We are a planetary research institute that builds and flies its own instruments. We need an unmanned probe that flies past Mars, photographs it once and radios the pictures home. On the way it measures fields and particles. Nobody can touch it after launch, so it must keep itself powered, warm and pointed for the 240 days of the cruise.

Fourteen sealed electronics units, each 152 × 152 × 178 mm, already exist and must be housed. Our launch site handles hydrazine and fills nitrogen to 170 bar. Our engine valves take propellant at 21 bar.

We machine, form, weld and bond in house, and have clean rooms and an electronics shop. Suppliers nearby cast, forge, mould, extrude, print, plate and lay up composites, and make springs and optics.

| Need | Target or limit |
|---|---|
| Craft per year | 4 |
| Launch mass | up to 290 kg |
| Room in the shroud | 1,900 mm diameter, 3,200 mm high, of which 250 mm below the feet |
| Launch adapter | eight clamped shoes at 45°, 25.4 mm wide, outer radius 692 mm |
| Launch acceleration | 6 g lengthwise, 2 g sideways |
| Electrical load | 200 W out to 1.55 times Earth's distance from the Sun; 6 h without Sun at 28 V |
| Course correction | 222 N thrust, at least 75 m/s in total |
| Ground stations | 2.116 GHz up, 2.298 GHz down |
| Main radio link | at least 20 dB gain toward Earth, which stands 38° from the Sun line, ±7° in that plane and ±3° across |
| All-round radio link | standing wave ratio up to 1.5 |
| Camera view | 120° from the Sun line, swinging at least 160° round it at 0.4°/s or more |
| Picture scale | 1 km at 12,000 km covers at least 0.02 mm |
| Magnetic sensor | at least 1.3 m from the power and data electronics |
| Electronics temperature | 0 to 55 °C at 100 to 200 W |

**Design reasoning**

## What the flight asks for

At 6 g, 260.7 kg presses on the adapter with 15.3 kN, or 1.9 kN a foot. A load of 200 W at 1.55 Earth distances means 200 × 1.55² = 481 W near Earth. A cell section of 216 × 437 mm gives 10 W, or 106 W/m², so I need at least 4.5 m² of cells. The body's sunward end has 1.36 m².

For 75 m/s, at an assumed 230 s of specific impulse, the engine burns 8.5 kg. I carry 10 kg.

## Eight shoes, eight bays

The adapter sets the body: an octagon 1,384 mm over its corners and 457 mm high, with a longeron above each foot. Fourteen units fill seven bays in pairs, and the eighth takes the engine. Each bay's outer face looks into space and can shed heat.

| Choice | Taken | Alternative and why it loses |
|---|---|---|
| Cells | four folding panels, 1,814 × 902 mm | A fixed disc filling the 1,900 mm shroud: 2.8 m², about 125 W at the planet |
| Panel count | four | Two wider panels fit, but leave one control axis without long arms. Its jets would work at about 0.7 m instead of 2.6 m and use over three times the gas |
| Main antenna | fixed ellipse, 1,168 × 533 mm, tilted 38° | A round dish of equal area has a beam of ±5.8° and misses ±7°. A steered one adds an axis, with its motor and mass |
| Heat | louvers on six bays | Fixed radiators that just hold 55 °C at 200 W cool to 3 °C at 100 W, with next to no margin at either end |
| Frame metal | aluminium | Magnesium saves a third of a 32 kg frame, but the mass limit is met without it |

## Panels that open once

A 0.4 mm skin lies on a 6 mm corrugation and two spars 76 mm deep. Folded, each panel is pinned to two viscous struts. A clock spring gives 2.6 N m folded and 1 N m open, so opening releases (2.6 + 1)/2 × 1.57 = 2.8 J. The damper at the root takes 5 J in 8 mm, and its pawl latches the panel.

## Staying on the Sun

Twelve 0.1 N nitrogen jets sit at the panel tips. Beyond them, four 0.65 m² film vanes trim the push of sunlight, about 6 µN each (0.65 × 9 µPa), which spares gas. Each vane springs out and a pawl locks it: I estimate that a burn loads it with up to 100 N mm, against 12 from its spring.

## Firing through the centre of mass

One jet gives 0.1 N × 2.6 m = 0.26 N m. A thrust of 222 N only 1.2 mm off centre overcomes that. So the engine sits on a wedge faced after the craft is weighed, and four blades in the exhaust steer the burn.

The gas bottles see 17 MPa × 108/(2 × 6) = 153 MPa, and the propellant tank 2.1 × 136/(2 × 1.5) = 95 MPa. Titanium grade 2 yields at about 275 MPa, which does for the tank. Bottles of it would burst at about 2.2 times their filling pressure, and whoever takes off the filling hose can't stay clear. So the bottles are titanium grade 5, which is harder to spin and weld but breaks at about 895 MPa, or 895/153 = 5.8 times that pressure in the plain wall. The 1.8 l pressurant bottle is rated for 200 bar; filled to 170, it still holds 306/11.8 = 26 bar when the tank is empty and the gas warm again. In one long burn, with no heat from the walls, it drives out (306 − 1.8 × 21)/(1.4 × 21) = 9.1 l, which still covers the 8.5 kg.

## Turning the camera

The platform hangs under the body on a tube through its centre. Two mirrors fold a 305 mm focal length so far that the image lies 85 mm behind the second one.

| Axis | Needed | Available |
|---|---|---|
| Scan | drag of two bearings, 2 × 250 N × 0.002 × 23 mm = 0.02 N m, plus cable twist | 1.2 N m motor through 6:1, used as 6 N m; 100 N at the teeth |
| Scan bearing at launch | 9 kg allowed for the platform × 6 g + 250 N preload = 780 N along the axis | 3.4 kN radial, of which I allow a quarter, 0.85 kN, along the axis: only 9 % over, on a guessed mass. Before release I must weigh the platform, add the 2 g sideways and get the maker's axial limit |
| Vane trim | 9 N mm hair spring, plus drag | 2 N m |
| Exhaust blade | 222 N × 418/4,536 mm² × sin 25° = 8.6 N, times its offset from the pivot | 0.03 N m, enough for 3.5 mm |
| Camera cover | friction only, in free flight | 0.068 N m shut, 0.011 open |

## A mast that is also a waveguide

One tube feeds the all-round antenna and carries the magnetic sensor. Its bore must exceed 83 mm to pass 2.116 GHz, and stay under 99.9 mm to carry a single mode at 2.298 GHz. I take 97.6 mm. Two irises match the mouth.

## Making four a year

No shape repays a die, so tooling stays at jigs, mandrels and one pair of form tools.

| Pieces | Material | Process and what it asks |
|---|---|---|
| Rings, chassis, trays, motor web | 6061-T6 | milled from plate; pockets with cutter radii |
| Scan shaft's journals, bearing cups, telescope | 6061-T6 | turned; bearing and mirror seats bored |
| Braces, truss tubes, mast | 6061-T6 | sawn tube; plugs where screws would crush it |
| Spars, skins, louvers, cover | 5052-H32 | laser-cut, and all but the skins bent; open corners |
| Dish | 5052-H32 | stretched between form tools, then trimmed |
| Gas bottles; propellant tank | titanium grade 5; grade 2 | domes spun hot, bosses welded in; bottles stress-relieved after welding |
| Nozzle, exhaust blades | stainless 304 | turned, milled |
| Scan gear; its pinions | 7075-T6; stainless 303 | hobbed |
| Feed struts, vane drums | phenolic laminate | sawn, turned |
| Blankets, vane film | multilayer fabric, PET | laser-cut flat |

Bought: cells, battery, electronics units, bearings, motors, valves, dampers, pin pullers, springs and fasteners.

## Wires and hoses across moving joints

A 16 mm harness rings the top of the body and a 10 mm one the bottom. Each panel's bundle crosses its hinge along the axis, so it only twists. The gas hose arches square to the axis, so it only bends. The platform's 8 mm cable runs down the hollow scan shaft.

## Order of building

Lower ring, longerons, braces and H-frame come first, then gas bottles, upper ring, scan drive and truss. Each bay is finished on the bench, pushed in from outside and plugged in through the upper ring's windows. The top blanket closes those windows, so it follows. Antennas, louvers, platform and panels come next. Hydrazine and nitrogen go in last, through valves reached from outside.

For service, a bay comes out once its louver bank or shield, the corner shields and its screws are off, with the top blanket unlaced to reach its plugs. Four bays also need their solar panel folded up or removed, and its damper and switch taken off, first.

## Check against the brief

| Target | Verdict |
|---|---|
| Four a year | met by small-lot processes throughout |
| 290 kg | met: 260.7 kg with cables and gas |
| Shroud | met: about 1,660 mm across and 2,890 mm high, 181 mm of it below the feet |
| Adapter | met: eight 25.4 mm feet to radius 692 mm |
| 6 g and 2 g | not shown: the frame's stresses, and what 2 g sideways adds to the 1.9 kN on a foot, are still to be worked out, then tested on a shaker |
| Fourteen units | met: two in each of seven bays |
| 200 W at 1.55 | missed: the cells give 640/1.55² = 266 W, but one booster regulator passes 150 W, and the model's rail runs on either alone. Sharing between the two must be designed in, then tested |
| 6 h without Sun | missed: 1,204 Wh/200 W = 6.0 h, with no reserve for ageing or the regulators' losses. The battery must grow by what these two take, still to be worked out, at a cost in mass and room |
| 222 N, 75 m/s | to be tested: 2,256 × ln(260.7/250.7) = 88 m/s |
| 170 and 21 bar | to be proof-tested: 153 and 95 MPa in the plain walls; the stress at bosses and welds must be calculated first |
| 20 dB toward Earth | missed where both angles reach their limits: about 23 dB on the axis at 55 % efficiency, with a beam of ±8.6° by ±3.9°, leaves 23 − 3 × (7/8.6)² − 3 × (3/3.9)² = 19 dB there. No other ellipse reaches 20 dB at that efficiency, so I ask the buyer: will 19 dB do there, or is one steered axis worth its motor and mass? |
| Standing wave 1.5 | to be tested; estimated under 1.3, trimmed on the bench |
| Camera view | met: 120°, 180° of swing, 0.5°/s |
| Picture scale | met: 305/12,000 = 0.025 mm |
| Magnetic sensor | met: 1.46 m above the body |
| 0 to 55 °C | to be tested: the open louvers shed about 0.74 m² × 459 W/m² × 0.7 = 238 W at 27 °C; what the shut ones lose at 100 W I have yet to calculate |
| 240 days | to be tested: gas use and life. The gas needed must be set against the two 5.3 l bottles before release |

Weak spots:
- The vane and cover springs work only weightless, so ground tests need the weight taken off.
- The exhaust blades' motors suffice only if the gas pushes within 3.5 mm of the pivot. This stays open: a trial firing has to show where it pushes, or the blades need stronger motors.

The model that follows still has the battery without reserve, the regulators that don't share, and the fixed main antenna. To do next:

1. Size the battery and fit it in its bay, and design how the two regulators share the load; no release before that.
2. Get the buyer's answer on the antenna; the dish and the top truss, to which its struts are welded, wait for it.

design.py (build123d, millimetres) builds the pieces and their assembly, and ends with product, the parts list, where each made piece names the folder of its shop programs. Its other words: bodies: what moves as one, the first standing still; joins: how the copies of a body hold; joints: a tree, each at 0 in the pose drawn; stops: copies that meet at the end of a range; couples: gears, screws, belts and cables; followers: pushed along until they touch; springs: their two ends; cables: drawn only; order: each copy with the way it comes from, and how far; show: about six seconds of the product at work; stands: false if it is held, hung or bolted down; mounted: what a wall, door or bench holds; yearly: how many are made in a year; spec: the ratings, loads, sizes and flows of such a product; drives: what moves each axis; tools: tool points with their payload. Part 1 of 7:

FILE: design.py
import functools
import math

from build123d import *


# ---------------------------------------------------------------- sizes
# The craft's own frame has z toward the Sun, z = 0 under the bus, the motor bay (II) toward -y and the battery bay (VIII) toward +x.
PITCH = {2: 0.4, 3: 0.5, 4: 0.7, 5: 0.8, 6: 1, 8: 1.25, 10: 1.5}
CLEAR = {3: 3.4, 4: 4.5, 5: 5.5, 6: 6.6, 8: 9}
GLUE = 0.1  # bond line on the diameter of a round seat
LEAD = 0.5  # lead-in chamfer
TIGHT = 0.01  # the middle of an M7 bearing seat is so much under size, and twice that at 52
RETAIN = 0.03  # play of a bearing ring that is bonded with retaining compound
SLIP = 0.03  # play of a pilot, on the diameter
PIN_D, PIN_L, SHORT_PIN_L = 3, 30, 10  # spring pins, drilled through both pieces once these are aligned

# Bus frame
APOTHEM, BUS_H, HALF_BAY = 639.5, 457, 22.5
RING_H, RING_IN, RING_WEB, RING_FLANGE, RING_LIP, RING_R = 19, 490, 2, 7, 3, 6.5
RIB_W, RIB_AT, CORNER_PAD = 8, 100, 12
HINGE_T = 195  # hinges, each side of a bay's middle
MOUNT_R, UNDER_R = (590, 622), (520, 552)  # equipment holes in the pads of the upper ring and the ribs of the lower
PAD_IN, PAD_W, PAD_SPREAD, HINGE_FOOT, HINGE_SPREAD = 580, 48, 12, (48, 44, 14), 15  # solid pads in the upper ring, and their screws each side
LONGERON_BOLTS, BOLT_SINK, LONGERON_PINS, FOOT_PIN = (575, 668), (9.5, 6), (590, 648), 680
HOIST_R, HOIST_CORNERS, HOIST_THREAD, HOIST_ROOM = 620, (2, 3, 6, 7), 10, 32  # for swivel hoist rings, in both rings
GUSSET_IN, GUSSET_W, GUSSET_HOLE = 488, 32, 503
SPOKE_W, SPOKE_RIB, HUB_D, HUB_BORE, HUB_PCD = 26, 8, 110, 60, 80
LONGERON_IN, LONGERON_W, LONGERON_WEB, LONGERON_WING, LONGERON_BACK, LONGERON_END, LONGERON_RIB = 548, 16, 2, 28, 676, 18, 3
FOOT_W, FOOT_H, FOOT_X, FOOT_LIP = 25.4, 16, (654, 686), 6  # seats in the shoes of the launch adapter's V-band
H_Z, H_BEAM, H_Y, H_END, H_FINGER, H_CROSS = (31, 53), 14, 134, 322, (320, 385), 24
BRACE, BRACE_WALL, BRACE_R, BRACE_END, BRACE_PLUG_R = 12, 1, 1.5, 7, 1
BRACE_RADIAL, BRACE_SKEW, BRACE_LOW, BRACE_HIGH = 358, 298, (375, 42), (558, 428)

# Scan platform
CUP_FLANGE, CUP_L, CUP_SHOULDER = (96, 4), 41, 29
SCAN_BEARING = (40, 52, 7)  # thin section 61808
PRELOAD, GEAR_SHOULDER = (40.5, 50, 0.7, 1), (44, 1.5)  # disc spring under the lower bearing: bore, outside, sheet, fitted height; the gear's seat on the upper one
CENTRE_TUBE, SHAFT_TUBE, SHAFT_BORE, JOURNAL_SPIGOT = (57, 1.5), (36, 1.5), 26, 20
SHAFT_Z, JOURNAL_FLANGE, PLATFORM_Z, PLATFORM_PCD = (40, 448), (70, 8), -15, 58
GEAR_MODULE, GEAR_TEETH, PINION_TEETH, POT_TEETH, BACKLASH = 1, 120, 20, 40, 0.1
GEAR_Z, GEAR_W, GEAR_HUB, GEAR_PIN_Z, SMALL_HUB, SMALL_SHAFT = 476, 8, 56, 469.5, (14, 8), 6
CASE_D, CASE_WALL, CASE_H, CASE_EAR_R, CASE_EAR_H = 216, 3, 40, 116, 6
SCAN_MOTOR, SCAN_POT, UNIT_PILOT, SCAN_MOTOR_EARS, SCAN_POT_EARS = (50, 72), (30, 36), 16, 30, 20
LOCK_Y, LOCK_H = -62, 42  # launch lock
CASE_BUSH, LATCH_BUSH, LATCH_BUSH_L = 20, 8, 3  # holes for cables
SIGHT = 120  # of the instruments, from the Sun
FACE_AT, FACE_LOW, PLATFORM_T, PLATFORM_W, PLATFORM_TAIL, PLATFORM_R = (-110, -110), 100, 5, 168, 38, 7
CHEEK_T, CHEEK_BAR, CHEEK_FRONT, CHEEK_R, CHEEK_SCREWS = 8, 14, 36, 8, (30, 100, 165)  # the bar behind the face is the wide one; the screws from the knee
CAMERA_AT, SIMULATOR_AT, PLANET_AT = (45, -22), (45, 46), ((-16, -35), (-16, 35))  # on the face: down, across
BARREL_D, BARREL_BORE, BARREL_L, BARREL_FLANGE, BARREL_PCD, BARREL_NECK, BARREL_FLOOR = 50, 46, 72, (68, 5), 59, 20, 4
PRIMARY_D, PRIMARY_R, PRIMARY_T, LIGHT_HOLE, SECONDARY_D, SECONDARY_R, SECONDARY_T, SPIDER_T, SPIDER_AT = 41, 148, 6, 12, 14, 53.1, 4, 3, 4
# A paraboloid and a hyperboloid, 53.9 apart: focal length 305, free of spherical aberration. Through filter and faceplate the image
# lies 85 behind the secondary, on the vidicon's target, and moves 17 times as far as the secondary. The shim under that mirror is lapped
# to the pair as measured; then the vidicon is slid to focus, by up to 4 either way, and bonded.
FOCUS_SHIM, VIDICON_BACK, CUSHION_Z = (13.6, 1), 1.5, (14, 80)  # the vidicon's face and its cushions, behind the shutter's lid
PRIMARY_CONIC, SECONDARY_CONIC, BAFFLE, BAFFLE_TIP, MIRROR_HOOD = -1, -2.69, (9.6, 10.8), 33, (16.4, 14)  # baffle: bore, outside; hood: outside, end
SHUTTER_OFF, SHUTTER_D, SHUTTER_T, FILTER_D, SHUTTER_BOX, SHUTTER_FLOOR, SHUTTER_LID, SHUTTER_SHAFT = 33, 86, 3, 14, (104, 14), 4, 4, 4
TARGET_RING, CAN_MOUTH = (28.6, 1.3, 5.7), (32, 34, 1.5)  # the signal ring of a 1 inch vidicon, from its face; the can's bore, spigot and depth there
VIDICON, VIDICON_CAN, SOLENOID, SIMULATOR, PLANET_SENSOR, PLANET_TAIL, PLANET_NOSE = (26, 100), (40, 36, 106), (22, 24), (36, 110), (44, 46), (30, 92), 30
COVER_AXIS, COVER_OPEN, COVER_T, COVER_TOP, COVER_X, COVER_LIP, COVER_ARM, COVER_CRANK = (112, -112), 150, 1.5, 19.5, (-80, 72), 15, 16, (64, 6)  # down the face, and ahead of it
COVER_SIDE = ((-88, 2), (-56, -24), (10, -30), (60, -24))  # the edge of its side walls
COVER_ROD, COVER_HEEL, COVER_BRACKET_T, COVER_PLAY, COVER_SCREWS = 4, (16, 150), 4, 0.5, (122, 144)  # the heel's radius and its angle from the sight line; the screws, from the cheek's tail
COVER_SPRING, COVER_HOOK = (1, 6, 24, 19), (20, 324)  # wire, mean diameter, length, leg; its hole in the bracket, as for the heel
LATCH_X, LATCH_Z, LATCH_STROKE, LATCH_PIN, LATCH_REACH, CUSHION_T = -46, 9, 6, 4, 3, 10

GAS_PLATE_X, GAS_PLATE_HOLES, GAS_PLATE_T, BOTTLE_X, BOTTLE_R, BOTTLE_T, REGULATOR_AT = (62, 286), (80, 270), 4, 176, 108, 6, (250, 96)
BOSS_D, BOSS_H, BOSS_NECK = 30, 14, 20
FILL_STEM, FILL_STEM_AT = (10, 72), (REGULATOR_AT[0] - 13, REGULATOR_AT[1])  # a regulator's capped fill valve, which ends under the lower blanket
CRADLE, CRADLE_SCREWS = (146, 162), 6  # bore and outside
RAY_AT, RAY_HOLES = (0, 205), 40

# Top truss
TRUSS_FOOT_R, TRUSS_FOOT_BOLT, TRUSS_NODE_R, TRUSS_SPREAD, TRUSS_FOOT_SPREAD, TRUSS_TUBE, TRUSS_FOOT_T = 530, 556, 146, 17, 20, (22, 1), 6
TRUSS_TOP, TRUSS_RING_T, TRUSS_RING_OUT, TRUSS_RING_BORE, TRUSS_BAR = 840, 4, 166, 244, 34
LUG_W, LUG_SLOT, LUG_R, LUG_EYE, LUG_REACH, STAY_LUG_EYE, LUG_FLOOR = 16, 6.4, 150, (68, -8), (9, 21), (14, 17), 8  # clevises; the slot, each way from the eye
LAUNCH_DAMPER_RISE, DAMPER_D, EYE = 39, 17, (16, 6)  # the struts as they rest, swung up
DAMPER_HEAD, DAMPER_HEAD_AT, DAMPER_STEM = (30, 40), 328, (4, 80)  # the spring case, its middle from the eye, and the fill stem that stands on it
DAMPER_ROD, ROD_EYE = 5, (11, 4)  # the bright rod goes on from the head to the post of the folded panel
EYE_RING, EYE_BALL, STRUT_NECK, STRUT_BOLT, PULLER_PIN = 3.4, 9, 5, 6, 4  # the ball stands out of its ring
STRUT_SWING, STOP_PIN, STOP_AT = 19, 4, 17  # down from its rest, past the angle at which it is pinned; the stop pins, along the strut
STRUT_SPRING, ARBOR = (2, 12, 12, 28), (9, 14, 16, 1.5)  # wire, mean diameter, length, leg; diameter, length, flange, its thickness
DUST_AZIMUTH, DUST_HOLES, DUST_T, DUST_LUG, DUST_LUG_HOLES = 213, ((272, -22), (304, -54)), 6, ((128, 166), 28), ((138, 16), (157, 16))
DUST_PLATE, DUST_PLATE_T, DUST_RIM, DUST_MICROPHONE = ((214, -32), (374, -192), (486, -170), (508, -66), (372, 36), (290, 36)), 5, 10, (396, -84)

BLANKET_T, TENT_BASE, SKIRT_IN = 2, 546, 538
CABLE_NOTCH, UNDER_LEAD_R = (28, 72, 30), 480
BOOT_BACK, BOOT_FRONT = ((160, -66), (92, -128)), ((30, -128), (-22, -100), (20, -15))  # x and z of the blanket round the camera: its rear wall, and the edge of its sides

DISH, DISH_FOCUS, DISH_T, DISH_TRIM, DISH_TILT, DISH_VERTEX = (1168, 533), 350, 1.5, 8, 38, (0, 124, 1022)
FEED_FOOT_R, FEED_PAD, FEED_Z, FEED_NODE_R, FEED_SPREAD, FEED_STRUT, FEED_PLATE_T, HORN = 195, (46, 16), 393, 78, 13, (12, 1.5), 8, (52, 40, 50)
DIPOLE, FEED_STEM = (62, 4, 2), 6  # half a wave at 2.3 GHz
FEED_PILOT, FEED_SOCKET_Z, FEED_CROWN = 10, 6, (12, 2.4)  # of a feed pad: its pilot in the reflector, the floor of its sockets, its flat and the fall of its top
DISH_PAD, DISH_STRUT, DISH_POST, DISH_FEET = (36, 24), (14, 1), (24, 0), ((143, -14), (22, 142))

# Low-gain antenna
MAST_Y, MAST_L, MAST_D, MAST_WALL, MAST_TIP_H = 400, 2235, 99, 0.7, 62  # the bore carries one mode only, from 1.8 to 2.35 GHz
TIP_SPIGOT, IRIS_T, CROSS_IRIS, RING_IRIS = (8, 20, 1.5), 2, (92, 20), (80, 256)  # spigot: solid, long, wall; the irises' slots, bore and depth: VSWR under 1.3 at 2.116 and 2.298 GHz
SOCKET, SOCKET_PCD, SOCKET_FLANGE, MAST_PLAY = (114, 120), 126, (142, 4), 0.35  # the play takes drawn tube and a bond line
SHORT_Z, PROBE_Z, MAST_FOOT, PROBE_FLAT, PROBE_TURNS = 2, 58, 70, (56.3, 20), (0, 90)  # two probes, fed in quadrature, stand a quarter of a guide wave above the closed floor
GROUND_D, GROUND_Z, CHOKE_D, CHOKE_T, CHOKE_Z = 178, 2618, 164, 1.5, (2577, 2536)
COLLAR_D, COLLAR_T, COLLAR_ARM, STAY_Z, STAY_EYE_R, STAY_FOOT_R = 114, 8, 105, 1130, 72, 610
MAGNETOMETER, MAGNETOMETER_BASE, MAGNETOMETER_HEAD = (82, 156), (72, 36, 66), (60, 44, 228)  # body; base: square, high, its socket; head: across, neck, top
MAGNETOMETER_Z, ION_Z, ION_D, ION_AT = 1915, 1392, 135, (35, 122)
CLIP, CLIP_R, CLIP_AZIMUTH, CLIP_Z, CLIP_PITCH, CLIPS = (20, 10, 4.5, 9), 61, -45, 730, 115, 10  # foot, width, bore, outside; the magnetometer's cable

# Bays: x across the face, y toward the Sun, z outward
CHASSIS_W, CHASSIS_T, CHASSIS_RIB, BAY_W, BAY_INNER, CHASSIS_R = 504, 2.5, 14, 381, (180, 184), 4
EDGE_X, EDGE_Y, SIDE_X, SIDE_Y, ROOT_SCREWS = 150, 219, 243, 110, 17
MODULE, TRAY_W, TRAY_H, TRAY_PITCH, TRAY_COUNT, TRAY_WALL, TRAY_WEB, TRAY_LUG, TRAY_SCREW_X = 152, 356, 34, 36, 5, 3, 2, (20, 18), 168
STACK_LOW, UNIT_H, UNIT_X, UNIT_SCREW_Y = 181, 178, 102, (32, 152)
BOARD, BOARD_X, BOARD_Y, BOARD_PAD, BOARD_HOLD = (140, 110, 1.6), 80, -78, (12, 3), (62, 47)
TAB_HOLE, REGULATOR_TAB, DRIVER_TABS = 3.5, (-49.5, 9.5), [(13.5 * k - 35.5, 17.5) for k in range(8)]  # where the tabs of the power parts are fastened down
SUPPLY_PLUG, INPUT_PLUG, LOAD_PLUG, TIMING_PLUG, BOARD_PLUG_H = (-50, -46), (-20, -46), (-2, 45), (4, -46), 5  # first pins of the boards' plugs
PLUG, PLUG_Z, PLUG_FLANGE, PLUG_SCREWS = (40, 9, 22), 20, (53, 12.5, 1.5), 47  # D-subminiature, shell B
COAX_SOCKET, RADIO_PORT_Y, AMPLIFIER_PORTS, TRANSPONDER_PORTS, SWITCH_PORTS = (11, 14), 30, (-25, 25), (-45, 0, 45), (-127, -84, -40, 40, 77, 150)
FUSE_BLOCK, FUSE_AT, FUSE_SCREWS, BATTERY_PLUG_Y = (110, 36, 20), (100, -140), 96, -92  # on the battery's back
FIRING_UNIT, FIRING_AT = (110, 60, 44), ((-100, -140), (-100, -60))  # likewise
SHIELD_T, SHIELD_FROM, SHIELD_H = 0.5, 199, 400
LOUVER_W, LOUVER_H, LOUVER_T, LOUVER_DEEP, LOUVER_SCREW, LOUVER_WINDOW = 392, 392, 0.8, 32, (100, 188), (17, 186, 182)
BLADES, BLADE_PITCH, BLADE_L, BLADE_W, BLADE_T, BLADE_CREASE, BLADE_Z, SPINDLE, SPINDLE_L = 11, 33, 177, 32, 0.4, 32, 19, (4, 0.4), 398
HOUSING, HOUSING_L, COIL_W, COIL_PEG = (30, 32, 1.5), 376, 20, 2
SPINDLE_BUSH, END_FLOAT, BLADE_TAB, STOP_SLOT, GLUE_WINDOW = (6, 3, 8, 0.5), 0.2, (6, 10, 2.3), (5.3, 11.3), (24, 16)  # bush: hole, length, flange, its thickness

# Course-correction motor, in bay II
THRUST_Y, EXHAUST_HOLE, HEAT_SHIELD, HEAT_SHIELD_T, HEAT_SHIELD_R, HEAT_SHIELD_PCD = 46, 116, (296, 232, 196, 22), 0.8, 4, 272
# The engine leans about the middle of its vanes, so that it fires through the centre of mass, 52 above the port, 26 toward the battery and 648 behind.
THRUST_TILT, WEDGE, THRUST_PLATE, ONE_WAY = (-4.6, 2.3), (88, 144), (36, 4), 10  # degrees; bore, outside; arms, sheet; offset of one screw
WEB_RIB, WEB_EDGE, WEB_EDGE_X, WEB_BOSS, WEB_OPENING = (8, 34), (170, 200), 50, (20, 14), 200
VANE_RING, VANE_RING_PCD, JET_VANE, JET_ACTUATOR, JET_PILOT, JET_EARS = (128, 96, 30), 128, (20, 39, 47, 22, 3), (24, 30), 10, 20
JET_SHAFT, JET_PIN, JET_PIN_R, JET_NOSE, FLAT = 4, (1.5, 12), 44, 4, 0.5  # the pin is as long as the vane's hub
NOZZLE_EXIT, NOZZLE_NECK, NOZZLE_L, NOZZLE_WALL, NOZZLE_FLANGE, NOZZLE_SPIGOT = 76, 26, 78, 2, (140, 4), 2
THROAT, CHAMBER_D, CHAMBER_BORE, CHAMBER_L, INJECTOR, INJECTOR_PORT, ELBOW = 12, 56, 50, 70, (34, 36), 26, (16, 14)
TANK_R, TANK_T, TANK_RING_T, TANK_STRUT, TANK_STRUT_AT, TANK_BRACE_AT = 136, 1.5, 3, (12, 354), 110, 24
BLADDER_T, TANK_NECK, TANK_MOUTH, TANK_FLANGE, TANK_PCD, CLOSURE_SPIGOT, TANK_SEAL, SEAL_ROOM = 0.8, 50, 36, (68, 10), 56, 14, 2.5, (43, 2)
BLADDER_BEAD, STANDPIPE, STANDPIPE_L, STANDPIPE_HOLES = (40.8, 2.4), (12, 1), 240, (3, 25)
UMBILICAL_AT, ARMING_AT = (160, -143), (162, 186)
PRESSURANT_AT, PRESSURANT, PRESSURANT_HEAD = (-180, -141), (104, 277), (36, 40)  # the bottle lies across the bay: its foot; diameter and length; its regulator
SADDLE_X, SADDLE_W, SADDLE_FLOOR, SADDLE_SCREW, STRAP, STRAP_SCREW = (-TANK_STRUT_AT, 36), 16, 6, 30, (4, 24, 62, 1), 57  # strap: wall, height and reach of its ears, gap
FILL_AT, FILL_BOSS, FILL_VALVE = {"hydrazine": (-175, -20), "vent": (175, -20), "nitrogen": (175, -60)}, (20, 10), (10, 20, 22)  # valve: thread, stem, height
UMBILICAL_PLATE = ((-52, 38), (-60, 40), 1.5)
VISOR_X, VISOR_Y, VISOR_OUT, VISOR_T, VISOR_LIP, VISOR_R = (-245, 125), 211, 126, 2, ((-215, 40), 54), 80  # a shelf; its lip's span and depth; its round end
EARTH_AT, EARTH_BASE, EARTH_LEAD = (-144, 48), (84, 56, 16), (-165, 186)  # on the visor, across and outward; its lead's hole in the web
EARTH_THROAT, EARTH_MOUTH, EARTH_DEEP, EARTH_SCARF = (64, 34), (128, 74), 64, 20  # the hood's ovals; its mouth is cut back toward the Sun

# Solar panels: x outward from the hinge, y across, z toward the Sun
HINGE_R, HINGE_Z, PANEL_L, PANEL_W, PANEL_ROOT, SKIN_TOP, SKIN_T = 640, 515, 1814, 902, 26, 5, 0.4
SECTION, SECTION_GAP, SECTION_CELLS, CROSS_STRIP, MID_STRIP, PANEL_MARGIN = (216, 437, 0.6), 5, 21, 46, 18, 5
WAVE_H, WAVE_T, WAVES, WAVE_PITCH, WAVE_ROWS, WAVE_STRIPS = 6, 0.3, 2, 72, (34, 506, 954, 1402), 3
SPAR_H, SPAR_FLANGE, SPAR_T, SPAR_R, SPAR_X, SPAR_HOLE, SPAR_HOLE_PITCH, SPAR_HOLES = 76, 25, 1, 1.5, (46, 1838), 36, 66, 25
SPAR_BEND = 4  # the spars are bent wider than the ribs, against cracks along the grain
CROSS_X, CROSS_FLANGE, EDGE_TUBE, EDGE_TUBE_AT, EDGE_TUBE_X, OUTRIGGER_X = 1330, 18, (16, 0.5), (400, -42), (60, 1868), (142, 990, 1800)
TIP_BEAM, TIP_BEAM_END, TIP_HOLE, TIP_HOLES = (540, 62, 9), 18, 32, (68, 116)  # long, deep, flanges; its depth at the ends; lightening holes, each side
TUBE_CAP = (20, 26, 2)  # diameter, length, end
FITTING_W, FITTING_SLOT, FITTING_EYE, FITTING_FLOOR, FITTING_HEEL, FITTING_END = 20, 9, 11, 16, 40, 112
FOLDED, OVERFOLD, FITTING_FINGER = 90.5, 93, 28  # pinned to its struts, a panel's tip leans 15 inward; its stop lies 21 further in at the posts, twice the dampers' stroke
CATCH_X, CATCH_D, CATCH_L, CATCH_PLAY, PAWL_AXIS, PAWL_STUD, PAWL_LIFT = 49.5, 7, 6, 0.6, (-10, 33), (5, 2.5), 16
PAWL_SPRING, PAWL_HOOKS, PAWL_TOE = (0.5, 3.4, (5.6, 8.6)), ((7.5, -1.5), (-3.45, 10)), (5.7, 1, 2.5)  # wire, mean diameter, span; its hooks and the toe, from the pawl's pin
DAMPER_STROKE, OVERSWING, SWITCH_TRAVEL, PLUNGER_D = 8, 6.6, (3, 10), 8  # the panel swings so far past open on the damper's stroke; the switch, before and past open
FITTING_SCREWS, HINGE_BOLT, HINGE_BEARING, HINGE_LUG_T, HINGE_LUG_EYE = ((58, 20), (58, -20), (103, 0)), 8, (8, 16, 8, 5), 6, 13
CLOCK_SPRING, CLOCK_EYES = (15, 1.4, 7, 1.2, 14), (12.5, -26.5)  # first radius, growth, half turns, strip, width
POST, POST_R, POST_FORK, POST_Y = (18, 25, 70), 2, (7, 20), 217
POST_BRACKET, BRACKET_WALLS, BRACKET_SCREW = (36, 64, 22), (4, 8, 5), 17  # in the spar, under a post; its cheeks, roof and back
TIE_BEAM, TIE_WALLS, TIE_HOLES = 14, (2, 2.5, 16), (44, 60)  # its depth; web, flanges and ends; size and pitch of its holes
TIP_BOX, TIP_BOX_WALLS, TIP_BOX_SCREW = (56, 18), (1.5, 4, 14, 10), 20  # height, depth; web, rims, ends and ribs
MANIFOLD_FOOT, MANIFOLD_W, MANIFOLD_TOP, MANIFOLD_T, MANIFOLD_PORT, MANIFOLD_SCREWS = (104, 40, 6), 60, -4, 18, 8, (22, 16)
JETS_Z, JET_VALVE, JET_COIL, JET_FORK = (-18, -48, -77), (22, 56, 130), (18, 34), 40  # the valves: diameter, short, long; the coil on their side
GAS_FILTER, JET_PLUG, JET_PLUG_Z = (15, 74), (16, 30), -86  # each side of the manifold
REST_W, REST_DROP, REST_FLANGE, REST_Y = 56, 77, 16, 118

# Solar pressure vanes and their actuators: z along the pivot
PIVOT, VANE_TRIM, VANE_SPREAD = (1884, -122), (-35, 5), 160  # the drum; the vane springs out to 20 degrees behind the panel's plane, and is trimmed from there
VANE_HINGE_R, VANE_HINGE_DIP, FILM_Z, VANE_PIN, VANE_HEEL = 40, 12, 35, (3, 32), 10  # the hinge, from the drum's axis; from there to the film, and to the stop pin
VANE_FORK, VANE_FORK_SCREW, VANE_FORK_PLAY, VANE_SPRING = (4, 3, 14, 5.5), 9, 0.2, (0.7, 5, 15, 13)  # fork: cheeks, base, half height, eye; spring: wire, mean diameter, length, leg
VANE_PAWL, VANE_HOOK, VANE_PAWL_TOE, VANE_PAWL_LIFT = (10, 4, 7, 6), (0.3, 1.5, 1, 5, 25), (9, 3), 20  # pawl: from its pin to the stop pin, width, hub, back; hook: play, depth, land, ramp, its slope; toe: height on the fork, width
VANE_PAWL_PIN_L, VANE_PAWL_SPRING, VANE_HORN = 24, (0.5, 5, 13, 8), 4  # spring: wire, mean diameter, length, leg; the horns reach so far past the stop pin
NECK_T, NECK_W, NECK_KNEE, NECK_SCREWS, ROOT_FROM = 3, 8, 16, (58, 69), 52  # the two cranked arms of the vane's neck
DRUM_D, DRUM_BORE, DRUM_L, DRUM_FLAT, DISC_T, SPOKE, SPOKE_TAB, SPOKE_SLOT, DRUM_SLOT = 64, 46, 52, 28, 10.5, (21, 20, 0.9), (4.5, 1.9), (1, 1.5), 2
SHAFT_D, SHAFT_SHOULDER, CENTRE_L, CENTRE_SPIGOT, DRIVE_SLOT, VANE_BEARING = 16, (24, 6), 20, (12, 2), (7.5, 3, 7), (10, 19, 5)
ARM_Z, ARM_T, ARM_H, ARM_X, ARM_FLANGE, ARM_SCREWS, ARM_EARS = 27, 6, 34, (-37, 28), (4, 15), (10, 41), 22
HEAT_ROD, ABSORBER, SHADE, VANE_MOTOR = (2, 34), (6, 13), (0.8, 30, 22), (32, 22, 40, 34)
HAIR_SPRING, HAIR_PEG, HAIR_PEGS, HAIR_ROOM = (15, 0.7, 7, 0.3, 3), 1.5, (14.3, -19.9), (42, 4.5)  # as the clock spring; its pegs; its recess in the drum's disc
VANE_W, VANE_APEX, VANE_SHOULDER, VANE_END, VANE_FOLD, FOLD_GAP, FILM_T = 860, 80, 310, 950, 220, 2, 0.125
VANE_RIB, VANE_RIB_WALL, VANE_RIB_R, VANE_RIB_FROM, VANE_RIB_L, VANE_RIB_FAN, ROOT_T, ROOT_L = 5, 0.5, 0.7, 96, 850, 12.5, 7, 136
WING_RIBS, TAPE = (((330, 234), (942, 424)), ((210, 233), (312, 422))), (0.06, 14, 720, 10)
FOLD_RIB_X, FOLD_RIB_IN, GUSSET, VANE_GUSSET, WING_GUSSETS = (204, 948), 6, (30, 22, 0.4), 905, (352, 219)  # a rib each side of a fold, and the plates that tie it to the others
SEAMS, SEAM_PITCH, SEAM_W = 13, 9.5, 4  # they fan out from the film's apex
TAPE_BANDS, BATTEN_X, BATTEN, BATTEN_EYE, LATCH_BRACKET = 6, 542, (2, 9, 128), (7.5, 7), (3, 38, 44)  # batten: sheet, depth, half length; eye: from the hinge, radius; bracket: sheet, width, foot
VANE_PULLER, VANE_PULLER_HOLES = (14, 34, 7), [(-14, -12), (-14, 12)]  # diameter, length, and from its nose to the batten's far side

# Instruments on the rings
SUN_PEDESTAL, SUN_SENSOR, SAMPLE_D, SAMPLE_PITCH, SAMPLE_BAR = (46, 40, 120), (44, 40, 52), 58, 80, (300, 20, 66, 8)
SUN_BRACKET, SUN_LEG, SUN_FORK = (46, 112), 9, (20, 68)  # bay VI: the sensor's seat, outward and up from the pad; the legs, and where they part
PLASMA, TRACKER = (148, 96, 52, 122), (350, 570, 112, 138)  # sunshade, cup, mouth, height; the tracker's ends, width and height
TRACKER_HOOD, HOOD_R, TRACKER_AXIS, TRACKER_MOUTH = (100, 110, 1.5, 80), 10, -88, (46, 86, 20)  # the mouth: wide, high, corners

# What follows from the sizes above
TAN_BAY, COS_BAY = math.tan(math.radians(HALF_BAY)), math.cos(math.radians(HALF_BAY))
CORNER_R, RING_Z, LONGERON_L = APOTHEM / COS_BAY, BUS_H - RING_H, BUS_H - 2 * RING_H
SKIN_LOW, PANEL_TIP = SKIN_TOP - SKIN_T, PANEL_ROOT + PANEL_L
SPAR_TOP = SKIN_LOW - WAVE_H
HANG = (HINGE_R + PANEL_TIP + PANEL_W / 2) * math.sqrt(0.5)  # the roll axis above the lowest corners
SPAR_MID, SPAR_Y = SPAR_TOP - SPAR_H / 2, HINGE_T + FITTING_W / 2
VANE_HINGE = Vector(*PIVOT) + Vector(*polar(VANE_HINGE_R, -VANE_HINGE_DIP))
WING_Z = VANE_HINGE.Y - SPAR_TOP + SPAR_H + REST_DROP + TAPE[0]  # hinge to the folded wings, which lie against their rests
FOLD_R = (FILM_Z + FILM_T - WING_Z) / 2
TENT_RISE, WING_RIB_L = TENT_BASE - TRUSS_RING_OUT, [math.dist(*ends) for ends in WING_RIBS]
PINION_X, POT_X = GEAR_MODULE * (GEAR_TEETH + PINION_TEETH) / 2, -GEAR_MODULE * (GEAR_TEETH + POT_TEETH) / 2
ADD, CUT, KEEP = Mode.ADD, Mode.SUBTRACT, Mode.INTERSECT
PLANES = {"X": Plane.YZ, "Y": Plane.XZ, "Z": Plane.XY}
piece = functools.cache


# ---------------------------------------------------------------- features
def polar(r, degrees):
    return r * math.cos(math.radians(degrees)), r * math.sin(math.radians(degrees))


def circle_of(pcd, count=4, start=45, about=(0, 0)):
    return [tuple(c + v for c, v in zip(about, polar(pcd / 2, start + 360 * k / count))) for k in range(count)]


def corners(x, y):
    return [(x, y), (-x, y), (-x, -y), (x, -y)]


def both(v):
    return -v, v


def mirrored(points):
    return [(x, -y) for x, y in points]


def turn(points, degrees):
    c, s = polar(1, degrees)
    return [(c * x - s * y, s * x + c * y) for x, y in points]


def outline(points, r=0):
    """A polygon with corners of radius r."""
    if sum(a[0] * b[1] - a[1] * b[0] for a, b in zip(points, [*points[1:], points[0]])) < 0:
        points = points[::-1]
    with BuildSketch() as shape:
        Polygon(*points, align=None)
        if r:
            fillet(shape.vertices(), r)
    return shape.sketch


def rect(x, y, r=0):
    return outline([(x[0], y[0]), (x[1], y[0]), (x[1], y[1]), (x[0], y[1])], r)


def octagon(apothem, r=0):
    return outline(circle_of(2 * apothem / COS_BAY, 8, HALF_BAY), r)


def discs(d, at=((0, 0),)):
    with BuildSketch() as shape:
        with Locations(*at):
            Circle(d / 2)
    return shape.sketch


def slot(length, width):
    with BuildSketch() as shape:
        SlotOverall(length, width)
    return shape.sketch


def blend(sketch, r):
    """The sketch with its inside corners rounded, as a cutter leaves them."""
    face, hollow = sketch.face(), []
    for v in face.vertices():
        ring = [Vector(v.X + x, v.Y + y, 0) for x, y in circle_of(0.4, 24, 7)]
        if sum(face.is_inside(p) for p in ring) > 13:
            hollow.append(v)
    return face.fillet_2d(r, hollow) if hollow else face


def push(sketch, span, axis="Z", mode=ADD):
    """Extrudes a sketch over a span of an axis. Its coordinates are (y, z) for X, (x, z) for Y and (x, y) for Z."""
    low, high = sorted(-v if axis == "Y" else v for v in span)
    base = PLANES[axis].offset(low)
    extrude([base * face for face in sketch.faces()], high - low, dir=base.z_dir, mode=mode)


def block(x, y, z, r=0, mode=ADD):
    push(rect(x, y, r), z, mode=mode)


def rod(d, span, at=((0, 0),), axis="Z", mode=ADD):
    push(discs(d, at), span, axis, mode)


def bore(d, span, at=((0, 0),), axis="Z"):
    rod(d, span, at, axis, CUT)


def turned(profile, mode=ADD):
    """Revolves points (diameter, z) about z. A third number is the radius of the arc that leads to that point."""
    points = [(p[0] / 2, p[1]) for p in profile]
    with BuildSketch(Plane.XZ) as section:
        with BuildLine():
            for a, b, row in zip([points[-1], *points], points, profile):
                RadiusArc(a, b, row[2]) if len(row) > 2 else Line(a, b)
        make_face()
    revolve(section.sketch, Axis.Z, mode=mode)


def threads(d, at, span, axis="Z", male=False):
    """Threads as the product lists them, from the mouth at span[0] to span[1]."""
    spot = lambda u, v, w: {"X": [w, u, v], "Y": [u, w, v], "Z": [u, v, w]}[axis]
    return [{"male": male, "d": d, "pitch": PITCH[d], "from": spot(u, v, span[0]), "to": spot(u, v, span[1])} for u, v in at]


def drill(d, *lines):
    """Holes at any slant, each from one point to another."""
    ways = [(Vector(a), Vector(b) - Vector(a)) for a, b in lines]
    add([Solid.make_cylinder(d / 2, way.length, Plane(start, z_dir=way)) for start, way in ways], mode=CUT)


def tapped(holes, blind=True):
    """Tapped holes; a blind one is drilled two and a half pitches past its thread."""
    for hole in holes:
        start, end = Vector(*hole["from"]), Vector(*hole["to"])
        drill(hole["d"], (start, end))
        if blind:
            drill(hole["d"] - hole["pitch"], (start, end + (end - start).normalized() * 2.5 * hole["pitch"]))


def strip(path, t, r):
    """The section of a bent sheet, from the corners of its middle line and the inside radius."""
    points, sides = [Vector(*p) for p in path], []
    ways = [(b - a).normalized() for a, b in zip(points, points[1:])]
    with BuildSketch() as section:
        with BuildLine():
            for side in (1, -1):
                shift = [Vector(-w.Y, w.X) * (side * t / 2) for w in ways]
                here = points[0] + shift[0]
                sides.append([here])
                for k, (u, v) in enumerate(zip(ways, ways[1:])):
                    hand = math.copysign(1, u.cross(v).Z)
                    back = (r + t / 2) * math.tan(math.radians(u.get_angle(v)) / 2)
                    start, end = points[k + 1] - u * back + shift[k], points[k + 1] + v * back + shift[k + 1]
                    Line(here, start)
                    RadiusArc(start, end, -hand * (r + t / 2 - hand * side * t / 2))
                    here = end
                Line(here, points[-1] + shift[-1])
                sides[-1].append(points[-1] + shift[-1])
            for a, b in zip(*sides):
                Line(a, b)
        make_face()
    return section.sketch


def channel(width, leg, t, r):
    """A bent channel's section: the back's outside lies on the first axis."""
    w = (width - t) / 2
    return strip([(-w, leg), (-w, t / 2), (w, t / 2), (w, leg)], t, r)


def spiral(first, growth, halves, t):
    """A flat spiral of half circles, starting on +x."""
    with BuildSketch() as shape:
        with BuildLine():
            ends = []
            for side in both(t / 2):
                for k in range(halves):
                    r, centre, way = first + k * growth + side, growth * (k % 2), (-1) ** k
                    ThreePointArc((centre + way * r, 0), (centre, way * r), (centre - way * r, 0))
                ends.append(((first + side, 0), (centre - way * r, 0)))
            for a, b in zip(*ends):
                Line(a, b)
        make_face()
    return shape.sketch


def tube(size, length, start=0.0, end=0.0):
    """A sawn tube (diameter, wall) along z, its ends mitred by so many degrees about y."""
    d, wall = size
    with BuildPart() as part:
        rod(d, (-2 * d, length + 2 * d))
        if wall:
            bore(d - 2 * wall, (-2 * d, length + 2 * d))
        for z, mitre, keep in ((0, start, Keep.TOP), (length, end, Keep.BOTTOM)):
            split(bisect_by=Plane((0, 0, z), z_dir=(polar(1, mitre)[1], 0, polar(1, mitre)[0])), keep=keep)
    return part.part


def flatted(d, deep):
    """A circle with a flat toward +x."""
    with BuildSketch() as shape:
        Circle(d / 2)
        add(rect((d / 2 - deep, d), both(d)), mode=CUT)
    return shape.sketch


def cable_bush(hole, length):
    with BuildPart() as part:
        turned([(hole - 2, -length), (hole - GLUE, -length), (hole - GLUE, 0), (hole + 7, 0), (hole + 7, 1.5), (hole - 1, 1.5), (hole - 2, 1)])
    return part.part


def spring_leg(mean, to, beyond, hand):
    """A leg that leaves a coil on a tangent, anticlockwise (1) or clockwise (-1), and passes a point at a distance: its root and its way."""
    angle = math.degrees(math.atan2(to[1], to[0]) - hand * math.acos((mean / 2 + beyond) / math.hypot(*to)))
    return Vector(*polar(mean / 2, angle)), Vector(*polar(1, angle + 90 * hand))


def straight_leg(mean, to, beyond, hand, length, z):
    root, way = spring_leg(mean, to, beyond, hand)
    return [root + Vector(0, 0, z), root + way * length + Vector(0, 0, z)]


def hooked_leg(mean, to, hand, z, end):
    """It runs to a point, and is bent along z there."""
    return [spring_leg(mean, to, 0, hand)[0] + Vector(0, 0, z), Vector(*to, z), Vector(*to, end)]


def torsion_spring(wire, mean, legs):
    """A coil about z, from one leg to the other."""
    low, high = sorted(leg[0].Z for leg in legs)
    with BuildPart() as part:
        rod(mean + wire, (low - wire / 2, high + wire / 2))
        bore(mean - wire, (low - wire / 2, high + wire / 2))
        for root, tip, *hook in legs:
            add(Solid.make_cylinder(wire / 2 - 0.01, (tip - root).length, Plane(root, z_dir=tip - root)))
            for end in hook:
                rod(wire, (tip.Z + math.copysign(wire / 2, tip.Z - end.Z), end.Z), [(tip.X, tip.Y)])
    return part.part


def bar(a, b, width):
    """A strip with round ends, about two points."""
    with BuildSketch() as shape:
        SlotCenterPoint((Vector(*a) + Vector(*b)) / 2, b, width)
    return shape.sketch


def slant(a, b):
    """Length and lean from z of a strut between two level faces."""
    way = Vector(b) - Vector(a)
    return way.length, way.get_angle(Vector(0, 0, 1))


def strut(size, a, b):
    length, lean = slant(a, b)
    return tube(size, length, lean, lean)


def square_tube(size, wall, r, span, holes=()):
    with BuildPart() as part:
        push(rect(both(size / 2), both(size / 2), r), span)
        push(rect(both(size / 2 - wall), both(size / 2 - wall), max(r - wall, 0)), span, mode=CUT)
        if holes:
            bore(CLEAR[4], both(size), [(0, z) for z in holes], "X")
    return part.part


def spot(x=0.0, y=0.0, z=0.0, up=(0, 0, 1), along=None):
    """A place whose z points along up."""
    return Location(Plane((x, y, z), x_dir=along, z_dir=up))


def aim(a, b, side=(0, 0, 1)):
    """A place at a whose z points to b, with x toward side."""
    way = (Vector(b) - Vector(a)).normalized()
    return Location(Plane(a, x_dir=Vector(side) - way * way.dot(Vector(side)), z_dir=way))


def point(place, x=0.0, y=0.0, z=0.0):
    return (place * Pos(x, y, z)).position


def heading(place, way):
    return (point(place, *way) - place.position).normalized()


# ---------------------------------------------------------------- bus frame
PANEL_BAYS, TRUSS_CORNERS, H_CORNERS = (1, 3, 5, 7), (1, 3, 5, 7), ((0, 1), (1, -1), (4, 1), (5, -1))
TOP_MOUNTS = {"sun II": (2, 0), "sun VI": (6, 0), "samples": (1, 0), "plasma": (3, -RIB_AT), "radiation": (4, RIB_AT)}
HINGE_MOUNTS = [(n, t) for n in PANEL_BAYS for t in both(HINGE_T)]
UNDER_MOUNTS = {"tracker a": (8, 0), "tracker b": (8, RIB_AT), "sun II": (2, RIB_AT), "sun VI": (6, RIB_AT), "switch": (5, 0)}
MOUNT_MID, MOUNT_HOLES = sum(MOUNT_R) / 2, [(r - sum(MOUNT_R) / 2, 0) for r in MOUNT_R]
PAD_HOLES, HINGE_HOLES = ([(x, y) for x, _ in MOUNT_HOLES for y in both(spread)] for spread in (PAD_SPREAD, HINGE_SPREAD))
MOUNT_THREADS, PAD_THREADS = threads(4, MOUNT_HOLES, (0, 8)), threads(4, PAD_HOLES, (0, 8))
PEDESTAL_PINS, PIN_DEEP, TRUSS_BOLTS = [(x, 0) for x in both(7)], PIN_L - RING_H + 1, (TRUSS_FOOT_R, TRUSS_FOOT_BOLT)
SOCKET_HOLES, CASE_HOLES = circle_of(SOCKET_PCD, about=(0, MAST_Y)), circle_of(2 * CASE_EAR_R, 4, 3 * HALF_BAY)


def on_corners(r, which=range(8)):
    return [polar(r, HALF_BAY - 45 * n) for n in which]


def on_ribs(mounts, radii):
    return [p for n, t in mounts for p in turn([(r, t) for r in radii], -45 * n)]


def on_pads(mounts, holes):
    return [p for n, t in mounts for p in turn([(MOUNT_MID + x, t + y) for x, y in holes], -45 * n)]


TRACKER_X = sum(UNDER_R) / 2
TRACKER_PINS = on_ribs([UNDER_MOUNTS["tracker a"], UNDER_MOUNTS["tracker b"]], [TRACKER_X])


def ring_pockets(pads=()):
    """Six pockets a bay, between the flanges, the ribs and the corner pads. pads: the places that stay solid; that of a hinge reaches the corner."""
    x, edge, lean = (RING_IN + RING_LIP, APOTHEM - RING_FLANGE), HINGE_T + RIB_W / 2, CORNER_PAD / COS_BAY
    shapes = [rect(x, (s * (a + RIB_W / 2), s * (b - RIB_W / 2))) for s in (1, -1) for a, b in ((0, RIB_AT), (RIB_AT, HINGE_T))]
    shapes += [outline([((edge + lean) / TAN_BAY, s * edge), (x[1], s * edge), (x[1], s * (x[1] * TAN_BAY - lean))]) for s in (1, -1)]
    with BuildSketch() as pockets:
        with PolarLocations(0, 8):
            add(shapes)
        for n, t in pads:
            across = sorted((t - math.copysign(PAD_W / 2, t), math.copysign(APOTHEM * TAN_BAY, t))) if abs(t) == HINGE_T else (t - PAD_W / 2, t + PAD_W / 2)
            add(rect((PAD_IN, APOTHEM), across), rotation=-45 * n, mode=CUT)
        fillet(pockets.vertices(), RING_R)
    return pockets.sketch


def chassis_threads(across):
    """Radial threads through a ring's outer flange; across gives their places for each bay."""
    places = [(n, t) for n in range(1, 9) for t in across(n)] + [(2, t) for t in both(WEB_EDGE_X)]
    drill(4, *[[(*p, RING_H / 2) for p in turn([(APOTHEM, t), (APOTHEM - RING_FLANGE - 0.5, t)], -45 * n)] for n, t in places])

@piece
def make_lower_ring():
    with BuildPart() as part:
        push(octagon(APOTHEM), (0, RING_H))
        with BuildSketch() as window:
            add(octagon(RING_IN))
            with PolarLocations(0, 8, HALF_BAY):
                add(rect((GUSSET_IN, APOTHEM), both(GUSSET_W / 2)), mode=CUT)
            fillet(window.vertices(), RING_R)
        extrude(amount=RING_H, mode=CUT)
        bore(CLEAR[5], (0, RING_H), [p for r in LONGERON_BOLTS for p in on_corners(r)])
        bore(BOLT_SINK[0], (0, BOLT_SINK[1]), on_corners(LONGERON_BOLTS[0]))
        bore(4, (0, RING_H), on_corners(GUSSET_HOLE))
        bore(HOIST_THREAD, (0, RING_H), on_corners(HOIST_R, HOIST_CORNERS))
        bore(PIN_D, (0, RING_H), [p for r in (*LONGERON_PINS, FOOT_PIN) for p in on_corners(r)] + TRACKER_PINS)
        bore(CLEAR[4], (0, RING_H), on_ribs(UNDER_MOUNTS.values(), UNDER_R))
        chassis_threads(lambda n: both(EDGE_X))
        push(ring_pockets(), (0, RING_H - RING_WEB), mode=CUT)
    return part.part


def spoke_plan(flange):
    """The windows between hub, spokes, mast bridge and ring, less a flange all round."""
    half, pad = SPOKE_RIB / 2 + flange, SOCKET_FLANGE[0] / 2 - 14 + flange
    with BuildSketch() as windows:
        add(octagon(RING_IN - flange))
        Circle(HUB_D / 2 + flange, mode=CUT)
        with PolarLocations(0, 8, HALF_BAY):
            add(rect((0, APOTHEM), both(half)), mode=CUT)
        add(rect(both(MAST_Y * TAN_BAY), (MAST_Y - half, MAST_Y + half)), mode=CUT)
        add(rect(both(pad), (MAST_Y - pad, APOTHEM)), mode=CUT)
        fillet(windows.vertices(), RING_R)
    return windows.sketch


@piece
def make_upper_ring():
    bolts = [p for r in LONGERON_BOLTS for p in on_corners(r)]
    with BuildPart() as part:
        push(octagon(APOTHEM), (0, RING_H))
        bore(HUB_BORE, (0, RING_H))
        bore(MAST_D - 6, (0, RING_H), [(0, MAST_Y)])
        bore(CLEAR[5], (0, RING_H), bolts)
        bore(BOLT_SINK[0], (RING_H - BOLT_SINK[1], RING_H), bolts)
        bore(5, (0, RING_H), [p for r in TRUSS_BOLTS for p in on_corners(r, TRUSS_CORNERS)] + on_corners(STAY_FOOT_R, [0]))
        bore(HOIST_THREAD, (0, RING_H), on_corners(HOIST_R, HOIST_CORNERS))
        bore(PIN_D, (0, RING_H), [p for r in LONGERON_PINS for p in on_corners(r)] + on_ribs(HINGE_MOUNTS, [MOUNT_MID]))
        bore(PIN_D, (0, RING_H), on_ribs([TOP_MOUNTS["sun II"], TOP_MOUNTS["sun VI"]], [MOUNT_MID + x for x, _ in PEDESTAL_PINS]))
        bore(4, (0, RING_H), circle_of(HUB_PCD) + SOCKET_HOLES + CASE_HOLES)
        bore(CLEAR[4], (0, RING_H), on_pads(TOP_MOUNTS.values(), PAD_HOLES))
        bore(CLEAR[5], (0, RING_H), on_pads(HINGE_MOUNTS, HINGE_HOLES))
        chassis_threads(lambda n: both(EDGE_X))
        mouths, floors = (on_pads(HINGE_MOUNTS, [(x - MOUNT_MID, y) for y in both(ROOT_SCREWS)]) for x in (APOTHEM, APOTHEM - 8.5))
        tapped([{"d": 4, "pitch": PITCH[4], "from": (*a, RING_H / 2), "to": (*b, RING_H / 2)} for a, b in zip(mouths, floors)])
        push(spoke_plan(0), (RING_WEB, RING_H), mode=CUT)
        push(spoke_plan((SPOKE_W - SPOKE_RIB) / 2), (0, RING_WEB), mode=CUT)
        push(ring_pockets([*TOP_MOUNTS.values(), *HINGE_MOUNTS]), (RING_WEB, RING_H), mode=CUT)
    return part.part


@piece
def make_longeron():
    """x runs outward from the corner's tip; the two wings carry the edges of the chassis."""
    inner, back, half = LONGERON_IN - CORNER_R, LONGERON_BACK - CORNER_R, LONGERON_W / 2
    step = (LONGERON_L - 2 * LONGERON_END + LONGERON_RIB) / 3
    with BuildPart() as part:
        block((inner, back), both(half), (0, LONGERON_L))
        wing = -LONGERON_WING * TAN_BAY
        push(outline([(0, 0), (wing, LONGERON_WING), (back, LONGERON_WING), (back, -LONGERON_WING), (wing, -LONGERON_WING)]), (0, LONGERON_L))
        for k in range(3):
            low = LONGERON_END + k * step
            for s in (1, -1):
                push(rect((inner + LONGERON_RIB, back), (low, low + step - LONGERON_RIB), RING_R), (s * LONGERON_WEB / 2, s * half), "Y", CUT)
        for end, way in ((0, 1), (LONGERON_L, -1)):
            tapped(threads(5, [(r - CORNER_R, 0) for r in LONGERON_BOLTS], (end, end + way * 12)))
            bore(PIN_D, (end, end + way * PIN_DEEP), [(r - CORNER_R, 0) for r in LONGERON_PINS])
        bore(4, both(half), [(BRACE_HIGH[0] - CORNER_R, BRACE_HIGH[1] - RING_H)], "Y")
        for s in (1, -1):
            for z in both(SIDE_Y):
                drill(4, [(x - CORNER_R, y, LONGERON_L / 2 + z) for x, y in turn([(APOTHEM, -s * SIDE_X), (APOTHEM - 11, -s * SIDE_X)], s * HALF_BAY)])
    return part.part


@piece
def make_foot():
    x0, x1 = (x - LONGERON_BOLTS[1] for x in FOOT_X)
    with BuildPart() as part:
        push(blend(outline([(x0, 0), (x1, 0), (x1, -6), (x1 + FOOT_LIP, -FOOT_H + 4), (x1 + FOOT_LIP, -FOOT_H), (x0, -FOOT_H)]), RING_R), both(FOOT_W / 2), "Y")
        bore(CLEAR[5], (-FOOT_H, 0))
        bore(BOLT_SINK[0], (-FOOT_H, -FOOT_H + 10))
        bore(PIN_D, (-FOOT_H, 0), [(FOOT_PIN - LONGERON_BOLTS[1], 0)])
    return part.part


@piece
def make_h_frame():
    height = H_Z[1] - H_Z[0]
    with BuildPart() as part:
        with BuildSketch() as plan:
            Rectangle(H_CROSS, 2 * H_Y)
            Circle(HUB_D / 2)
            with Locations((0, H_Y), (0, -H_Y)):
                Rectangle(2 * H_END, H_BEAM)
            for n, _ in H_CORNERS:
                add(rect(H_FINGER, both(LONGERON_W / 2)), rotation=HALF_BAY - 45 * n)
        push(blend(plan.sketch, RING_R), (0, height))
        bore(HUB_BORE, (0, height))
        bore(10, (0, height), [(0, LOCK_Y)])
        holes = circle_of(HUB_PCD) + on_corners(BRACE_RADIAL, [n for n, _ in H_CORNERS])
        bore(4, (0, height), holes + [p for x in (*GAS_PLATE_HOLES, BRACE_SKEW) for p in corners(x, H_Y)])
        bore(CLEAR[4], (0, height), [(x, H_Y) for x in both(RAY_HOLES)])
        for n, _ in H_CORNERS:
            drill(4, [(*p, BRACE_LOW[1] - H_Z[0]) for p in turn([(BRACE_LOW[0], y) for y in both(LONGERON_W / 2)], HALF_BAY - 45 * n)])
    return part.part


SKEW_END = polar(GUSSET_HOLE, 3 * HALF_BAY)
BRACE_SPANS = {"radial": GUSSET_HOLE - BRACE_RADIAL, "skew": math.dist((BRACE_SKEW, H_Y), SKEW_END), "diagonal": math.dist(BRACE_LOW, BRACE_HIGH),
               "tank": math.hypot(2 * TANK_STRUT_AT, TANK_STRUT[1] - 2 * TANK_BRACE_AT)}


def brace(span):
    return square_tube(BRACE, BRACE_WALL, BRACE_R, (-BRACE_END, span + BRACE_END), (0, span))


@piece
def make_brace_plug():
    """Bonded into a brace's end, where its screw would crush the tube."""
    half = (BRACE - GLUE) / 2 - BRACE_WALL
    with BuildPart() as part:
        block(both(half), both(half), both(BRACE_END), BRACE_PLUG_R)
        bore(CLEAR[4], both(half), axis="X")
    return part.part


@piece
def make_radial_brace():
    return brace(BRACE_SPANS["radial"])


@piece
def make_skew_brace():
    return brace(BRACE_SPANS["skew"])


@piece
def make_diagonal_brace():
    return brace(BRACE_SPANS["diagonal"])


@piece
def make_tank_brace():
    return brace(BRACE_SPANS["tank"])


# ---------------------------------------------------------------- scan drive
CUP_Z = (H_Z[0] - CUP_FLANGE[1], BUS_H + CUP_FLANGE[1])
CENTRE_TUBE_L = CUP_Z[1] - CUP_Z[0] - 2 * CUP_SHOULDER
SHAFT_SPIGOT, SHAFT_SEAT = SHAFT_TUBE[0] - 2 * SHAFT_TUBE[1] - GLUE, SCAN_BEARING[0] - 0.01


@piece
def make_bearing_cup():
    seat, width, body, spigot = SCAN_BEARING[1] - 2 * TIGHT, SCAN_BEARING[2], HUB_BORE - 0.05, CENTRE_TUBE[0] - 2 * CENTRE_TUBE[1] - GLUE
    with BuildPart() as part:
        turned([(seat + 2 * LEAD, 0), (CUP_FLANGE[0], 0), CUP_FLANGE, (body, CUP_FLANGE[1]), (body, CUP_SHOULDER - LEAD), (body - 2 * LEAD, CUP_SHOULDER),
                (spigot, CUP_SHOULDER), (spigot, CUP_L - LEAD), (spigot - 2 * LEAD, CUP_L), (seat - 3, CUP_L), (seat - 3, width), (seat, width), (seat, LEAD)])
        bore(CLEAR[4], (0, CUP_FLANGE[1]), circle_of(HUB_PCD))
    return part.part


@piece
def make_centre_tube():
    return tube(CENTRE_TUBE, CENTRE_TUBE_L)


@piece
def make_scan_shaft():
    return tube(SHAFT_TUBE, SHAFT_Z[1] - SHAFT_Z[0])


@piece
def make_lower_journal():
    collar, shoulder, seat_end = PRELOAD[1], CUP_Z[0] - PRELOAD[3] - PLATFORM_Z, SHAFT_Z[0] - PLATFORM_Z
    top = seat_end + JOURNAL_SPIGOT
    with BuildPart() as part:
        turned([(SHAFT_BORE, 0), (JOURNAL_FLANGE[0], 0), JOURNAL_FLANGE, (collar, JOURNAL_FLANGE[1]), (collar, shoulder), (SHAFT_SEAT, shoulder),
                (SHAFT_SEAT, seat_end - LEAD), (SHAFT_SEAT - 2 * LEAD, seat_end), (SHAFT_SPIGOT, seat_end), (SHAFT_SPIGOT, top - LEAD), (SHAFT_SPIGOT - 2 * LEAD, top), (SHAFT_BORE, top)])
        bore(4, (0, JOURNAL_FLANGE[1]), circle_of(PLATFORM_PCD))
    return part.part


@piece
def make_upper_journal():
    top = GEAR_Z + GEAR_W - SHAFT_Z[1]
    with BuildPart() as part:
        turned([(SHAFT_BORE, -JOURNAL_SPIGOT), (SHAFT_SPIGOT - 2 * LEAD, -JOURNAL_SPIGOT), (SHAFT_SPIGOT, LEAD - JOURNAL_SPIGOT), (SHAFT_SPIGOT, 0), (SHAFT_SEAT, 0),
                (SHAFT_SEAT, top - LEAD), (SHAFT_SEAT - 2 * LEAD, top), (SHAFT_BORE, top)])
        bore(4, (0, SHAFT_SEAT), [(0, GEAR_PIN_Z - SHAFT_Z[1])], "Y")
    return part.part


def gear_plan(teeth):
    """Involute teeth of 20 degrees, one of them on +x."""
    pitch_r = GEAR_MODULE * teeth / 2
    base, root, tip = pitch_r * math.cos(math.radians(20)), pitch_r - 1.25 * GEAR_MODULE, pitch_r + GEAR_MODULE
    involute = lambda r: math.tan(a := math.acos(min(base / r, 1))) - a
    half = lambda r: math.degrees((math.pi * GEAR_MODULE / 2 - BACKLASH) / (2 * pitch_r) + involute(pitch_r) - involute(r))
    low = max(base, root)
    with BuildLine() as tooth:
        for s in (1, -1):
            ThreePointArc(*(polar(r, s * half(r)) for r in (low, (low + tip) / 2, tip)))
            if low > root:
                Line(polar(root, s * half(low)), polar(low, s * half(low)))
        Line(polar(tip, -half(tip)), polar(tip, half(tip)))
        Line(polar(root, half(low)), polar(root, 360 / teeth - half(low)))
    return Face(Wire([edge.rotate(Axis.Z, 360 * k / teeth) for k in range(teeth) for edge in tooth.edges()]))


@piece
def make_scan_gear():
    """Its shoulder lies on the upper bearing's inner ring, and carries the platform at launch."""
    low, seat, (shoulder, step) = CUP_Z[1] - GEAR_Z, SCAN_BEARING[0], GEAR_SHOULDER
    with BuildPart() as part:
        turned([(seat + 2 * LEAD, low), (shoulder, low), (shoulder, low + step), (GEAR_HUB, low + step), (GEAR_HUB, 0), (seat, 0), (seat, low + LEAD)])
        bore(4, (0, GEAR_HUB), [(0, GEAR_PIN_Z - GEAR_Z)], "Y")
        push(gear_plan(GEAR_TEETH), (0, GEAR_W))
        bore(seat, (0, GEAR_W))
    return part.part


@piece
def make_preload_spring():
    """Its bore bears on the lower bearing's inner ring and its rim on the journal's collar. It is pressed to this height while the gear's pin hole is drilled."""
    inside, outside, t, high = PRELOAD
    with BuildPart() as part:
        turned([(inside, 0), (inside + 2, 0), (outside, high - t), (outside, high), (outside - 2, high), (inside, t)])
    return part.part


def small_gear(teeth):
    with BuildPart() as part:
        push(gear_plan(teeth), (0, GEAR_W))
        rod(SMALL_HUB[0], (GEAR_W, GEAR_W + SMALL_HUB[1]))
        bore(SMALL_SHAFT, (0, GEAR_W + SMALL_HUB[1]))
        bore(3, (0, SMALL_HUB[0]), [(0, GEAR_W + SMALL_HUB[1] / 2)], "X")
    return part.part


@piece
def make_scan_pinion():
    return small_gear(PINION_TEETH)


@piece
def make_potentiometer_gear():
    return small_gear(POT_TEETH)


SCAN_UNITS = ((PINION_X, SCAN_MOTOR_EARS), (POT_X, SCAN_POT_EARS))
CASE_LID = 4


@piece
def make_scan_case():
    with BuildPart() as part:
        rod(CASE_D, (0, CASE_H))
        with BuildSketch() as ears:
            Circle(CASE_D / 2)
            with PolarLocations(CASE_EAR_R - 6, 4, 3 * HALF_BAY):
                RectangleRounded(26, 16, 3)
        push(blend(ears.sketch, 4.5), (0, CASE_EAR_H))
        bore(CASE_D - 2 * CASE_WALL, (0, CASE_H - CASE_LID))
        bore(CLEAR[4], (0, CASE_EAR_H), CASE_HOLES)
        bore(CASE_BUSH, (0, CASE_H))
        for x, ears in SCAN_UNITS:
            bore(UNIT_PILOT, (0, CASE_H), [(x, 0)])
            bore(3, (0, CASE_H), [(x, y) for y in both(ears)])
    return part.part


@piece
def make_case_bush():
    return cable_bush(CASE_BUSH, CASE_LID)


def flanged_unit(size, ears):
    """The case of a bought motor or sensor: a can with a pilot and a two-hole flange."""
    with BuildPart() as part:
        block(both(5), both(ears + 5), (0, 3), 4)
        turned([(0, -3), (UNIT_PILOT - 0.05, -3), (UNIT_PILOT - 0.05, 0), (size[0], 0), (size[0], size[1] * 0.45), (size[0] - 6, size[1] * 0.45), (size[0] - 6, size[1]), (0, size[1])])
        bore(SMALL_SHAFT + 0.04, (-3, 12))
        bore(CLEAR[3], (0, 3), [(0, y) for y in both(ears)])
    return part.part


@piece
def make_scan_motor():
    return flanged_unit(SCAN_MOTOR, SCAN_MOTOR_EARS)


@piece
def make_scan_potentiometer():
    return flanged_unit(SCAN_POT, SCAN_POT_EARS)


@piece
def make_flatted_shaft():
    low = GEAR_Z - BUS_H - CASE_H
    with BuildPart() as part:
        rod(SMALL_SHAFT - 0.02, (low, 11.9))
        block((SMALL_SHAFT / 2 - 0.5, SMALL_SHAFT), both(SMALL_SHAFT), (low, -5), mode=CUT)
    return part.part
